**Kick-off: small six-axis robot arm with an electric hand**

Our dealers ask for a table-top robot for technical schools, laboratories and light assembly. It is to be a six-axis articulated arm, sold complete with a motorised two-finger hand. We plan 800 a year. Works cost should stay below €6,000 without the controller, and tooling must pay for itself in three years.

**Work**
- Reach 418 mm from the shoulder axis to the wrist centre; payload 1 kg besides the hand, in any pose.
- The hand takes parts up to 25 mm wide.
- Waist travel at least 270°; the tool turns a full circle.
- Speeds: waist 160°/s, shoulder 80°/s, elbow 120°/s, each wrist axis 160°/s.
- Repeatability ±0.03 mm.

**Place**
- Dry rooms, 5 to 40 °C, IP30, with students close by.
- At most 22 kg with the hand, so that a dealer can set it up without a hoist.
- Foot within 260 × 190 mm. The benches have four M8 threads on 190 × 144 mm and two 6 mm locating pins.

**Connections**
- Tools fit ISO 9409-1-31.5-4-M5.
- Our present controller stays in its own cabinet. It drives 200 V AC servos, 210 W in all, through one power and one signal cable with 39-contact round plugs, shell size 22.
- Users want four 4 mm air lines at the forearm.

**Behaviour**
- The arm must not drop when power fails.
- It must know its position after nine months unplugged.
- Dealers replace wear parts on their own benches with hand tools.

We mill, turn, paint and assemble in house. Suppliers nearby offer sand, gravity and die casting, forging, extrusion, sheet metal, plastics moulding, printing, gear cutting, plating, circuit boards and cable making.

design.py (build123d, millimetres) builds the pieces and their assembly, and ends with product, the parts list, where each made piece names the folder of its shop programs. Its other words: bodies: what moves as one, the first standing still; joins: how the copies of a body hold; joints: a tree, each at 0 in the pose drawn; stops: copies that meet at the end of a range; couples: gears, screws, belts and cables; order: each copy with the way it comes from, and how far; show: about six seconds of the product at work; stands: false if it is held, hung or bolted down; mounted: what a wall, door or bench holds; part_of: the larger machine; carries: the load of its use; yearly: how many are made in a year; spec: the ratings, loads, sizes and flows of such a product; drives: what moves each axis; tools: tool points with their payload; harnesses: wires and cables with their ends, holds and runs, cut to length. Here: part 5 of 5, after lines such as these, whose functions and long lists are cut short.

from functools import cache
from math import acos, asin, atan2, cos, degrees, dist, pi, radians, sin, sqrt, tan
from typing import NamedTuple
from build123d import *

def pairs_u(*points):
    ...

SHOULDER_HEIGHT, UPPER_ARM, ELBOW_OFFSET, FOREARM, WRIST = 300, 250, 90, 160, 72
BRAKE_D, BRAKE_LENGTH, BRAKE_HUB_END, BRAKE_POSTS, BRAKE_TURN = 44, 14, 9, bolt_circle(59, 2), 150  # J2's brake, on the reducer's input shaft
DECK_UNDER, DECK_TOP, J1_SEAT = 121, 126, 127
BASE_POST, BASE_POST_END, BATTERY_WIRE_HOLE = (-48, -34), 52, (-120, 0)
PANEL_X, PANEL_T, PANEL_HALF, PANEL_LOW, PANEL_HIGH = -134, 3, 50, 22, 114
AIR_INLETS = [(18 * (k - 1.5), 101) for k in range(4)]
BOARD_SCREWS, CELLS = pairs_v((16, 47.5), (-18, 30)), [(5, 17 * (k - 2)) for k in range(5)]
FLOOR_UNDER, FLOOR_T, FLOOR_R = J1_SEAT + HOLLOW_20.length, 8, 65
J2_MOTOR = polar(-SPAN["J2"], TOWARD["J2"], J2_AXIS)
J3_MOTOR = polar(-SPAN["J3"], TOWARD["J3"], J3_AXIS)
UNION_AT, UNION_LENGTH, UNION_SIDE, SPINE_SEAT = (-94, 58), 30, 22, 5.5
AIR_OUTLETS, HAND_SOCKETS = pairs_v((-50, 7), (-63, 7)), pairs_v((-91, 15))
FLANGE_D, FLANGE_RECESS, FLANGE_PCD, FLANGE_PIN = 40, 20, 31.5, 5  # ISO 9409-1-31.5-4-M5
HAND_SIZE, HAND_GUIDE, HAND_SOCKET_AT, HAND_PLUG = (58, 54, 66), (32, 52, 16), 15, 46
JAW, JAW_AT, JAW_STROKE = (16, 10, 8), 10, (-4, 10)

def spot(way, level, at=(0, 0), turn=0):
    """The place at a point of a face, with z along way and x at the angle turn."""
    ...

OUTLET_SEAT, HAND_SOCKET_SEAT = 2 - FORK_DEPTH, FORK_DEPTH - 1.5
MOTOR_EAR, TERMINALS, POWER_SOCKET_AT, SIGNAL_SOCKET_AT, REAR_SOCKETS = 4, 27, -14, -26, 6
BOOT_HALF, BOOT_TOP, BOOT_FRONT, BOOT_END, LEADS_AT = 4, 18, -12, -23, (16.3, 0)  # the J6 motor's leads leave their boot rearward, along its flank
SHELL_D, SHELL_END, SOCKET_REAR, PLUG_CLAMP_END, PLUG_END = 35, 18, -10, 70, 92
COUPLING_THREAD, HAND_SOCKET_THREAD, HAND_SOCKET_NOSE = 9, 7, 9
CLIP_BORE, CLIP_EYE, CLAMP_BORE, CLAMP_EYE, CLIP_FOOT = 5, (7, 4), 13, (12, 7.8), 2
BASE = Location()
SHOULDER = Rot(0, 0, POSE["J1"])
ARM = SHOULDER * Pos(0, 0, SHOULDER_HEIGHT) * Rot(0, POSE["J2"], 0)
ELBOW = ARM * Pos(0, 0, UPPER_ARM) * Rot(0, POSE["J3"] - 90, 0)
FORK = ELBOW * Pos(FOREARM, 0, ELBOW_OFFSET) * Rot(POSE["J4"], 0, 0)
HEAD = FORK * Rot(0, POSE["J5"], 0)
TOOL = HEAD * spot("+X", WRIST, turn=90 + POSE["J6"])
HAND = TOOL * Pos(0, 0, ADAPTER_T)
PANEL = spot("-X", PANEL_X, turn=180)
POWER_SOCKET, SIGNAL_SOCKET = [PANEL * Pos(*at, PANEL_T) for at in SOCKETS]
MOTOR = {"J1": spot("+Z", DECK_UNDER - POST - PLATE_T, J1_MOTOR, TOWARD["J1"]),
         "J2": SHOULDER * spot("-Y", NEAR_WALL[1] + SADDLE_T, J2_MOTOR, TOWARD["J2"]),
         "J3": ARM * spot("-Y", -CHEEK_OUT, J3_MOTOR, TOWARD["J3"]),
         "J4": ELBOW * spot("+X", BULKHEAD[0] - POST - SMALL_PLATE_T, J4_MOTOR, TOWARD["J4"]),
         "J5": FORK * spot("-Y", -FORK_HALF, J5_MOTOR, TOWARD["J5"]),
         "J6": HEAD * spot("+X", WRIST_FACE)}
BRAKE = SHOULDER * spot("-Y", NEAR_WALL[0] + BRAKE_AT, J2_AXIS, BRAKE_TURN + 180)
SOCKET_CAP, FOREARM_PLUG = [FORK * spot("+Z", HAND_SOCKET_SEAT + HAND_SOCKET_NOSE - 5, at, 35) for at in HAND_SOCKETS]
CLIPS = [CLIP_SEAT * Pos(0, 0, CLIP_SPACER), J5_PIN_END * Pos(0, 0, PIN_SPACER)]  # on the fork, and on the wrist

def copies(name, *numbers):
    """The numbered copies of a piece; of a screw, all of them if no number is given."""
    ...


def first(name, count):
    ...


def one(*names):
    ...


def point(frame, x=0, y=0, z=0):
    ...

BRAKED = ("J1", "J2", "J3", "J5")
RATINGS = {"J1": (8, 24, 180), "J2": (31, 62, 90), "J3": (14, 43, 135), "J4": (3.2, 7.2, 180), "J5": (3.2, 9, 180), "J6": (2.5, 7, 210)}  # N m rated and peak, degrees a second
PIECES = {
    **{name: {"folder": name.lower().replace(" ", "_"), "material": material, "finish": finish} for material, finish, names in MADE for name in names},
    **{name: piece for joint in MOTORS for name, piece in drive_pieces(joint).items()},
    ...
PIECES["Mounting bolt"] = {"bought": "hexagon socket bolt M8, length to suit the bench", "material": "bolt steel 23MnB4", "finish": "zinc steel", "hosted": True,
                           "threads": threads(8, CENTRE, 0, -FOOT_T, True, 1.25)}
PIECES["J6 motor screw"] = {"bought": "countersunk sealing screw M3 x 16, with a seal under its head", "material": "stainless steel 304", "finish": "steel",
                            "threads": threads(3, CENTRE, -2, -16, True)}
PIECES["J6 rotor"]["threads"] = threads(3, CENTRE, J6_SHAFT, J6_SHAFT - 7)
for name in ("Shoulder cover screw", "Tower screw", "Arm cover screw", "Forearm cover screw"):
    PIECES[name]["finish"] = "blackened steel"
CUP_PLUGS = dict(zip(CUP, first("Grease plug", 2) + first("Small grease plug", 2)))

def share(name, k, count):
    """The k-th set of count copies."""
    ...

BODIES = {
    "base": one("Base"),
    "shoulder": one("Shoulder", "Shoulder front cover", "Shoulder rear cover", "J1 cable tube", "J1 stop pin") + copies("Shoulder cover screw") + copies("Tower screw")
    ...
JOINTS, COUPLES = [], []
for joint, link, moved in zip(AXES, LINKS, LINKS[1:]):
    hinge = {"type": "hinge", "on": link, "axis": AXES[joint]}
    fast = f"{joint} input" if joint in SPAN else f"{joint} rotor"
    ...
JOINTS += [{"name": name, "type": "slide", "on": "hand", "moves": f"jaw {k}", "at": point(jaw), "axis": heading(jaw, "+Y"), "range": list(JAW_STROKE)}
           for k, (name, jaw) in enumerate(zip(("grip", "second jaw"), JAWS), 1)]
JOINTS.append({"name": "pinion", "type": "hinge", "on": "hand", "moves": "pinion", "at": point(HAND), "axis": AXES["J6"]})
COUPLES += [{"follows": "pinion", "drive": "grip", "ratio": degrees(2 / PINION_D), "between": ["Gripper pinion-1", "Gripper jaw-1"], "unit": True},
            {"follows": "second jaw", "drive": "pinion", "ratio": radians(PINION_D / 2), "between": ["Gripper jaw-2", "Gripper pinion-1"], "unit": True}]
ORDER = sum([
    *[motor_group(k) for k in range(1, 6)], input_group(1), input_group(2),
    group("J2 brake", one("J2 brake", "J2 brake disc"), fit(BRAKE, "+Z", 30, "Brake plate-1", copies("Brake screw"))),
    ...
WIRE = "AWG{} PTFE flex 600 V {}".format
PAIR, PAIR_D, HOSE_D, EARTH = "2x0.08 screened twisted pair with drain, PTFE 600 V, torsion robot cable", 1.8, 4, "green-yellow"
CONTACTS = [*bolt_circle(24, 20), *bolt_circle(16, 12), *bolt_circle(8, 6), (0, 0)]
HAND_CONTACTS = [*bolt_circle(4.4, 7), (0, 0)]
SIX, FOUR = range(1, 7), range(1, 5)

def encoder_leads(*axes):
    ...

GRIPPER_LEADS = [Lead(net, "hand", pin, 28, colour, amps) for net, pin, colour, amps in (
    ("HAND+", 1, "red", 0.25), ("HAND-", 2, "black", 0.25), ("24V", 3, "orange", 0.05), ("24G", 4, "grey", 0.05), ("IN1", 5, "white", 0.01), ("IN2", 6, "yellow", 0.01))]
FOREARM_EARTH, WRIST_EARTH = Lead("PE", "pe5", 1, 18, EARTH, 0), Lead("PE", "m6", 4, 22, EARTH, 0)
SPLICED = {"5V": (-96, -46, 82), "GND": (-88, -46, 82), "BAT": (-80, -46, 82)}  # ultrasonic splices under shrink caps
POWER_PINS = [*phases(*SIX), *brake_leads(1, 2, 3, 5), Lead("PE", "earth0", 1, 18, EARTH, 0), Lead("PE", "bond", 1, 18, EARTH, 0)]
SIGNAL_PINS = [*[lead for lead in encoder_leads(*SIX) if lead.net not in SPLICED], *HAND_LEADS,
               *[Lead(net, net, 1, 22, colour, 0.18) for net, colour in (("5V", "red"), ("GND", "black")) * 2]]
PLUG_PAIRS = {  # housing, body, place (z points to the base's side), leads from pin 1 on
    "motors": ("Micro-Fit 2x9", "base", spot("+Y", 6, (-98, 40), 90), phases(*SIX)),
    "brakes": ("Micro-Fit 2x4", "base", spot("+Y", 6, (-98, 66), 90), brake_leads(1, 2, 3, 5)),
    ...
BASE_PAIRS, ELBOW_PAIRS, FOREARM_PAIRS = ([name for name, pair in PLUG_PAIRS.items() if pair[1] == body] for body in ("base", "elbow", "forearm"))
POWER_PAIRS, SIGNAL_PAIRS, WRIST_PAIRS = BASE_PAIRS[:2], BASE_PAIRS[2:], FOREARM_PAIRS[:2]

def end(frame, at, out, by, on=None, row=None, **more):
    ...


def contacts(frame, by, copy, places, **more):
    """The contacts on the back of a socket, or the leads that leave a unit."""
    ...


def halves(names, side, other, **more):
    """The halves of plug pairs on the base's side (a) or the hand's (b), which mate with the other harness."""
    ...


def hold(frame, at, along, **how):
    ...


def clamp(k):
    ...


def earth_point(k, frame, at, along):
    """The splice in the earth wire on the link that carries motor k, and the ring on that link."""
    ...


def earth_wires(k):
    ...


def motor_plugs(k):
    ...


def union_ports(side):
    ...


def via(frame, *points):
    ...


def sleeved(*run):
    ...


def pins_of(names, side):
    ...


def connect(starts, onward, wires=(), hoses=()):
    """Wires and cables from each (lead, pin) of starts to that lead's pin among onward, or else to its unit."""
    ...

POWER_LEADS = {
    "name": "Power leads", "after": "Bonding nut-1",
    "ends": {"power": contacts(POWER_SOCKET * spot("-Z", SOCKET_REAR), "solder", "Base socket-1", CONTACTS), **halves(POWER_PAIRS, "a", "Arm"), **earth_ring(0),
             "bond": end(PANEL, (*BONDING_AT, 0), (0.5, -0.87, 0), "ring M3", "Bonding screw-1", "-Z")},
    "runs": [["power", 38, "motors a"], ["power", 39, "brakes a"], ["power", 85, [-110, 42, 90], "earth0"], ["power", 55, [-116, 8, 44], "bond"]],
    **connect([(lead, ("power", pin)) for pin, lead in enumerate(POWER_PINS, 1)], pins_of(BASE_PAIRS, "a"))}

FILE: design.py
SIGNAL_LEADS = {
    "name": "Signal leads", "after": "Bonding nut-1",
    "ends": {"signal": contacts(SIGNAL_SOCKET * spot("-Z", SOCKET_REAR), "solder", "Signal socket-1", CONTACTS), **halves(SIGNAL_PAIRS, "a", "Arm"),
             **{net: hold(BASE, at, "+Z", by="splice") for net, at in SPLICED.items()}, "battery": {"board": "Battery board-1", "ref": "J1", "after": "Panel screw-1"}},
    "holds": {"fan": hold(BASE, (-114, -26, 52), "+X")},
    "runs": [["signal", 12, "fan"], ["fan", 27, "arm signals a"], ["fan", 25, "wrist signals a"], *[["fan", length, net] for net, length in zip(SPLICED, (45, 52, 58))],
             ["fan", 110, [-105, -8, 80], [*BATTERY_WIRE_HOLE, DECK_UNDER - 8], [*BATTERY_WIRE_HOLE, DECK_TOP], "battery"]],
    **connect([(lead, ("signal", pin)) for pin, lead in enumerate(SIGNAL_PINS, 1)] + [(lead, (lead.net, 1)) for lead in encoder_leads(*SIX) if lead.net in SPLICED], pins_of(BASE_PAIRS, "a"),
              [["BAT", "battery.1", "BAT.1", WIRE(26, "orange"), 0.001], ["GND", "battery.2", "GND.1", WIRE(26, "black"), 0.001]])}

# Through J1 and J4 the wires and hoses lie loose and greased in acetal tubes that they fill to 48 and 47%, so that each twists by itself.
# Where they pass metal, at J2, J3 and J5, they wear a braided sleeve.
ARM_HARNESS = {
    "name": "Arm", "after": "Panel screw-1",
    "ends": {**halves(POWER_PAIRS, "b", "Power leads"), **halves(SIGNAL_PAIRS, "b", "Signal leads"), **halves(ELBOW_PAIRS, "a", "Forearm"),
             **{f"in{k}": end(PANEL, (*at, PANEL_T - COUPLING_THREAD), "-Z", "fitting", f"Air inlet-{k}") for k, at in enumerate(AIR_INLETS, 1)}, **union_ports(-1),
             **{name: plug for k in FOUR for name, plug in motor_plugs(k).items()}, "b2": end(BRAKE, (0, -TERMINALS, -BRAKE_LENGTH / 2), "-Y", "JST PA 2", "J2 brake-1", "+X"),
             **earth_point(1, BASE, (4, -45, 76), "+Z"), **earth_point(2, SHOULDER, (-32, 22, 272), "-X"),
             **earth_point(3, ARM, (19, 64, 125), "+Z"), **earth_point(4, ELBOW, (-95, 25, 92), "+X")},
    "holds": {"base": clamp(1), "arm low": clamp(2), "arm high": clamp(3), "shoulder": clamp(5),
              "elbow": hold(ELBOW, (-70, 12, 14), "-X", tie="Elbow block-1"),
              "J3 motor": hold(ARM, (0, 13, J3_MOTOR[1] + 22), "-Y", tie="J3 encoder-1", after="Pulley screw-2"),
              "post": hold(ELBOW, (UNION_AT[0] - 9, 0, 42), "+Z", tie="Elbow block-1")},
    "runs": [
        *[[f"{name} b", length, "base"] for name, length in zip(BASE_PAIRS, (60, 65, 23.5, 26))],
        *[[f"in{k}", length, [-94, y, 88], [-74, -28, 60], "base"] for k, (length, y) in enumerate(((130, 10), (120, 0), (112, -14), (108, -28)), 1)],
        ["base", 90, [-22, -10, 58], [-14, 8, 80], "m1"], ["base", 85, [-22, -10, 48], [-12, 6, 64], "e1"], ["base", 85, "pe1", 48, "earth1"],
        ["base", 304, [-18, -8, 52], [0, 0, 95], [0, 0, FLOOR_UNDER + FLOOR_T], *via(SHOULDER, (12, 10, J2_MOTOR[1])), "shoulder"],
        ["shoulder", 64, *via(SHOULDER, (-12, 13, 269)), "m2"], ["shoulder", 77, *via(SHOULDER, (-12, 20, 272)), "e2"], ["shoulder", 36, "b2"], ["shoulder", 50, "pe2", 46, "earth2"],
        sleeved("shoulder", 175, *via(SHOULDER, (2, 20, 281), (0, 38, SHOULDER_HEIGHT - 3)), *via(ARM, (0, 54, 2), (0, 70, 25), (0, 69, 55)), "arm low"),
        ["arm low", 90, *via(ARM, (0, 56, 125)), "J3 motor"], ["J3 motor", 85, *via(ARM, (3, -30, 170)), "m3"], ["J3 motor", 70, *via(ARM, (-3, -18, 167)), "e3"],
        ["arm low", 43, "pe3", 30, "earth3"], ["arm low", 73, "arm high"],
        sleeved("arm high", 194, *via(ARM, (0, 69, UPPER_ARM - 55), (0, 70, UPPER_ARM - 25), (0, 52, UPPER_ARM - 2)), *via(ELBOW, (-4, 30, 1), (-25, 17, 7)), "elbow"),
        ["elbow", 60, *via(ELBOW, (-98, 12, 22)), "post"], ["post", 106, *via(ELBOW, (-98, -26, 88)), "m4"], ["post", 96, *via(ELBOW, (-96, -30, 84)), "e4"],
        ["elbow", 132, *via(ELBOW, (-122, 28, 55)), "pe4", 44, "earth4"],
        *[["elbow", length, f"{name} a"] for name, length in zip(ELBOW_PAIRS, (66, 82, 92))],
        *[["elbow", length, *via(ELBOW, (-105, 18, 17), (-131, 16, 38)), f"union{k}"] for k, length in enumerate((124, 108, 116, 102), 1)]],
    **connect(pins_of(BASE_PAIRS, "b"), pins_of(ELBOW_PAIRS, "a"),
              [*[wire for k in FOUR for wire in earth_wires(k)], *[["PE", f"pe{k}.1", f"pe{k + 1}.1", WIRE(18, EARTH), 0] for k in (1, 2, 3)],
               ["PE", "pe4.1", "%s.%s" % dict(pins_of(ELBOW_PAIRS, "a"))[FOREARM_EARTH], WIRE(18, EARTH), 0]], ("in", "union"))}
FOREARM_HARNESS = {
    "name": "Forearm", "after": "Union screw-1",
    "ends": {**halves(ELBOW_PAIRS, "b", "Arm"), **halves(WRIST_PAIRS, "a", "Wrist leads"), **halves(["inputs"], "a", "Input leads"), **halves(["hand"], "a", "Hand leads"),
             **union_ports(1), **motor_plugs(5), **earth_point(5, FORK, (-57, 22, -8), "+Y"),
             **{f"out{k}": end(FORK, (*at, OUTLET_SEAT + COUPLING_THREAD), "+Z", "fitting", f"Air outlet-{k}", after="Air outlet-1") for k, at in enumerate(AIR_OUTLETS, 1)}},
    "holds": {"elbow": hold(ELBOW, (-79, -13, 13), "-X", tie="Elbow block-1"), "forearm": clamp(4)},
    "runs": [
        *[[f"{name} b", length, *via(ELBOW, (-50, 12, z)), "elbow"] for name, length, z in zip(ELBOW_PAIRS, (102, 111, 118), (40, 44, 52))],
        *[[f"union{k}", length, *via(ELBOW, (-54, 2, 38)), "elbow"] for k, length in enumerate((88, 76, 93, 87), 1)],
        ["elbow", 330, *via(ELBOW, (-130, -14, 52), (-85, 0, ELBOW_OFFSET), (0, 0, ELBOW_OFFSET)), "forearm"],
        *[["forearm", length, f"out{k}"] for k, length in enumerate((59, 59, 49, 49), 1)],
        ["forearm", 52, *via(FORK, (-80, 8, -6), (-92, 15, -9)), "inputs a"], ["forearm", 59, *via(FORK, (-80, 10, -6), (-92, 24, -9)), "hand a"],
        ["forearm", 90, *via(FORK, (-80, 14, -4), (-88, 32, 8), (-78, 46, 18)), "m5"], ["forearm", 84, *via(FORK, (-80, 14, -4), (-86, 32, 0), (-76, 46, 6)), "e5"],
        ["forearm", 48, "pe5", 28, "earth5"], *[["forearm", length, f"{name} a"] for name, length in zip(WRIST_PAIRS, (37, 50))]],
    **connect(pins_of(ELBOW_PAIRS, "b") + [(WRIST_EARTH, ("pe5", 1))], pins_of(FOREARM_PAIRS, "a"), earth_wires(5), ("union", "out"))}
SOCKET_LEADS = [  # the hand sockets come with their leads, which get their housings outside the still empty fork
    {"name": name, "after": f"Hand socket-{k}",
     "ends": {unit: contacts(FORK * spot("-Z", HAND_SOCKET_SEAT - HAND_SOCKET_THREAD, HAND_SOCKETS[k - 1]), "lead", f"Hand socket-{k}", HAND_CONTACTS),
              **halves([unit], "b", "Forearm", fitted_in_place=True)},
     "runs": [[unit, length, *via(FORK, *way), f"{unit} b"]], **connect(pins_of([unit], "b"), [])}
    for k, name, unit, length, way in ((1, "Input leads", "inputs", 100, [(-92, 5, 22), (-94, 42, 28)]), (2, "Hand leads", "hand", 66, [(-90, 44, 24)]))]
J6_LEADS = [lead for name in WRIST_PAIRS for lead in PLUG_PAIRS[name][3]]
# From the motor to the clip on the J5 stop pin the leads turn with the wrist, clear of the trunnion's flared bore.
# From there to the fork they lie in a flat, greased spiral, which J5 winds and unwinds.
SPIRAL = [(6, 46.5, -24), (-12, 46, -22), (-30, 46, -10), (-35, 46, 13), (-19, 47, 33), (7, 47, 35), (28, 47, 20), (33, 47, -6), (18, 47, -28), (-6, 47, -31)]
WRIST_LEADS = {
    "name": "Wrist leads", "after": "@J6 drive",
    "ends": {"motor": contacts(MOTOR["J6"] * spot("-Z", BOOT_END, LEADS_AT), "lead", "J6 stator-1", pairs_u(*[(0.7, 1.3 * (k - 2)) for k in range(5)])),
             **halves(WRIST_PAIRS, "b", "Forearm")},
    "holds": {name: hold(place, (0, *CLIP_EYE), "+X", by=f"Cable clip-{k}") for k, (name, place) in enumerate(zip(("clip", "wrist clip"), CLIPS), 1)},
    "runs": [sleeved("motor", 62, *via(HEAD, (-2, 23, 0), (-3, 35, 2), (3, 44, 6), (14, 46.5, 6)), "wrist clip"),
             sleeved("wrist clip", 260, *via(FORK, *SPIRAL), "clip"), *[["clip", length, f"{name} b"] for name, length in zip(WRIST_PAIRS, (56, 63))]],
    **connect([(lead, ("motor", pin)) for pin, lead in enumerate(J6_LEADS, 1)], pins_of(WRIST_PAIRS, "b"))}
HAND_CORD = {
    "name": "Hand cord",
    "ends": {"forearm": end(FOREARM_PLUG, (22, 0, 10), "+X", "M8 8", "Hand socket-2", drawn="Forearm plug-1"),
             "gripper": end(HAND, (HAND_SIZE[0] / 2 + HAND_PLUG - 2, 0, HAND_SOCKET_AT - 5.5), "-Z", "M8 8", "Gripper body-1", drawn="Gripper plug-1")},
    "runs": [["forearm", 365, *via(HEAD, (-25, 45, 80)), "gripper"]],
    "cables": [{"kind": "6x0.08 robot cable", "d": 3.1, "from": "forearm", "to": "gripper",
                "cores": [[lead.net, str(lead.pin), str(lead.pin), lead.colour, lead.amps] for lead in GRIPPER_LEADS]}]}


def machine_core(lead):
    """Cores are black and numbered, those of the data pairs coloured; earth and the encoders' supply have heavier ones."""
    return {"PE": f"{EARTH} 0.75 mm2", "5V": "red 0.5 mm2", "GND": "blue 0.5 mm2"}.get(lead.net, "black" if lead.gauge else lead.colour)


MACHINE_CABLES = [
    {"name": f"{name} cable",
     "ends": {"plug": end(place, (0, 0, PLUG_END), "+Z", "M23 39", f"{piece} socket-1", drawn=f"{piece} plug-1", keyed=key, amps=5, mm2=0.85),
              "controller": end(BASE, (-367, floor_y, d / 2), (1, 0.5, 0), "open")},
     "runs": [["plug", 154, "controller"]],
     "cables": [{"kind": kind, "d": d, "from": "plug", "to": "controller", "cores": [[lead.net, str(pin), str(pin), machine_core(lead), lead.amps] for pin, lead in enumerate(leads, 1)]}]}
    for name, piece, place, key, leads, kind, d, floor_y in (
        ("Power", "Base", POWER_SOCKET, "key N, female contacts", POWER_PINS, "28x0.5 screened cable", 13, 0),
        ("Signal", "Signal", SIGNAL_SOCKET, "key 6, male contacts", SIGNAL_PINS, "32x0.2 screened cable of twisted pairs, the six data pairs screened singly", 12, -62))]
HARNESSES = [POWER_LEADS, SIGNAL_LEADS, ARM_HARNESS, FOREARM_HARNESS, *SOCKET_LEADS, WRIST_LEADS, HAND_CORD, *MACHINE_CABLES]

product = {
    "name": "Six-axis table-top robot arm with motorised hand",
    "yearly": 800,
    "pieces": PIECES,
    "bodies": BODIES,
    # the tool dowel is m6 in H7, a light drive fit; bush, plugs and shaft seals grip by ribs that aren't drawn; the glue of the bearings is retaining compound
    "joins": [[a, b, "press"] for pins, b in (
        (one("Cable bush", "J1 input seal"), "Base-1"), (one("J4 input seal"), "Elbow block-1"), (first("Cheek dowel", 2), "Arm frame-1"), (one("Tool dowel"), "Tool flange-1"),
        (one("J1 stop pin"), "Shoulder-1"), (["Stop pin-1"], "Trunnion-1"), (["Stop pin-2"], "Trunnion-2"), (one("J4 stop pin"), "J4 stop dog-1"),
        (one("J5 stop pin"), "Wrist housing-1"), (one("Shaft seal"), "Wrist motor flange-1"), *[([plug], f"{joint} flexspline-1") for joint, plug in CUP_PLUGS.items()]) for a in pins]
    + [[a, b, "glue"] for rings, b in (
        (one("J4 stop pad"), "J4 stop pin-1"), (one("Small stop pad"), "J5 stop pin-1"), *[(copies("Stop pad", k), f"Stop pin-{k}") for k in (1, 2)], (first("J1 buffer", 2), "Base-1"),
        (one("Wrist bearing outer"), "Wrist housing-1"), (first("Cheek bearing outer", 2), "Arm cheek-1"), *[(copies("Grip pad", k), f"Finger-{k}") for k in (1, 2)],
        *[(share("Input bearing outer", k, 2), f"Bearing holder-{k}") for k in (1, 2)]) for a in rings]
    + [join for k in range(1, len(CELLS) + 1) for join in ([f"Cell holder-{k}", "Battery board-1", "solder"], [f"Backup cell-{k}", f"Cell holder-{k}", "snap"])],
    "joints": JOINTS,
    "couples": COUPLES,
    "stops": [{"joint": "grip", "at": JAW_STROKE[0], "between": first("Grip pad", 2)}, {"joint": "grip", "at": JAW_STROKE[1], "between": one("Gripper jaw", "Gripper body")}],
    "drives": [*[{"joint": joint, "by": one(f"{joint} stator", f"{joint} rotor"), "rated": rated, "peak": peak, "speed": speed, "brake": joint in BRAKED}
                 for joint, (rated, peak, speed) in RATINGS.items()],
               {"joint": "grip", "by": one("Gripper body", "Gripper pinion"), "rated": 35, "peak": 68, "speed": 30}],
    "tools": [{"on": "Tool flange-1", "at": point(TOOL), "payload_kg": 1}],
    "carries": [{"on": ["Tool flange-1"], "newtons": 15}],
    "harnesses": HARNESSES,
    "order": ORDER,
    "show": [
        {"move": {"J2": 12, "J3": 4, "J5": -16, "grip": 9}, "seconds": 0.9},
        {"move": {"grip": 0}, "seconds": 0.3},
        {"move": {"J1": -27, "J2": -35, "J3": -8, "J5": 43, "J6": 45}, "seconds": 1.1},
        {"move": {"J1": -75, "J2": 15, "J3": 18, "J5": -33, "J6": 70}, "seconds": 1.2},
        {"move": {"grip": 9}, "seconds": 0.3},
        {"move": {"J1": -20, "J2": -60, "J3": -15, "J4": 80, "J5": -50, "J6": -40}, "seconds": 1.4},
        {"move": {"J1": 0, "J2": 0, "J3": 0, "J4": 0, "J5": 0, "J6": 0, "grip": 0}, "seconds": 1.3}],
    "stands": False,
    "mounted": ["Base-1"],
    "part_of": "robot work station, whose bench takes the mounting bolts",
    "spec": {"grams": 19600,
             "volts": 200, "watts": 210,  # of the six motors; mains, fuses and amplifiers are the controller's
             "ip": 30, "mates": [["Tool flange-1", f"PCD {FLANGE_PCD}"]]},
}
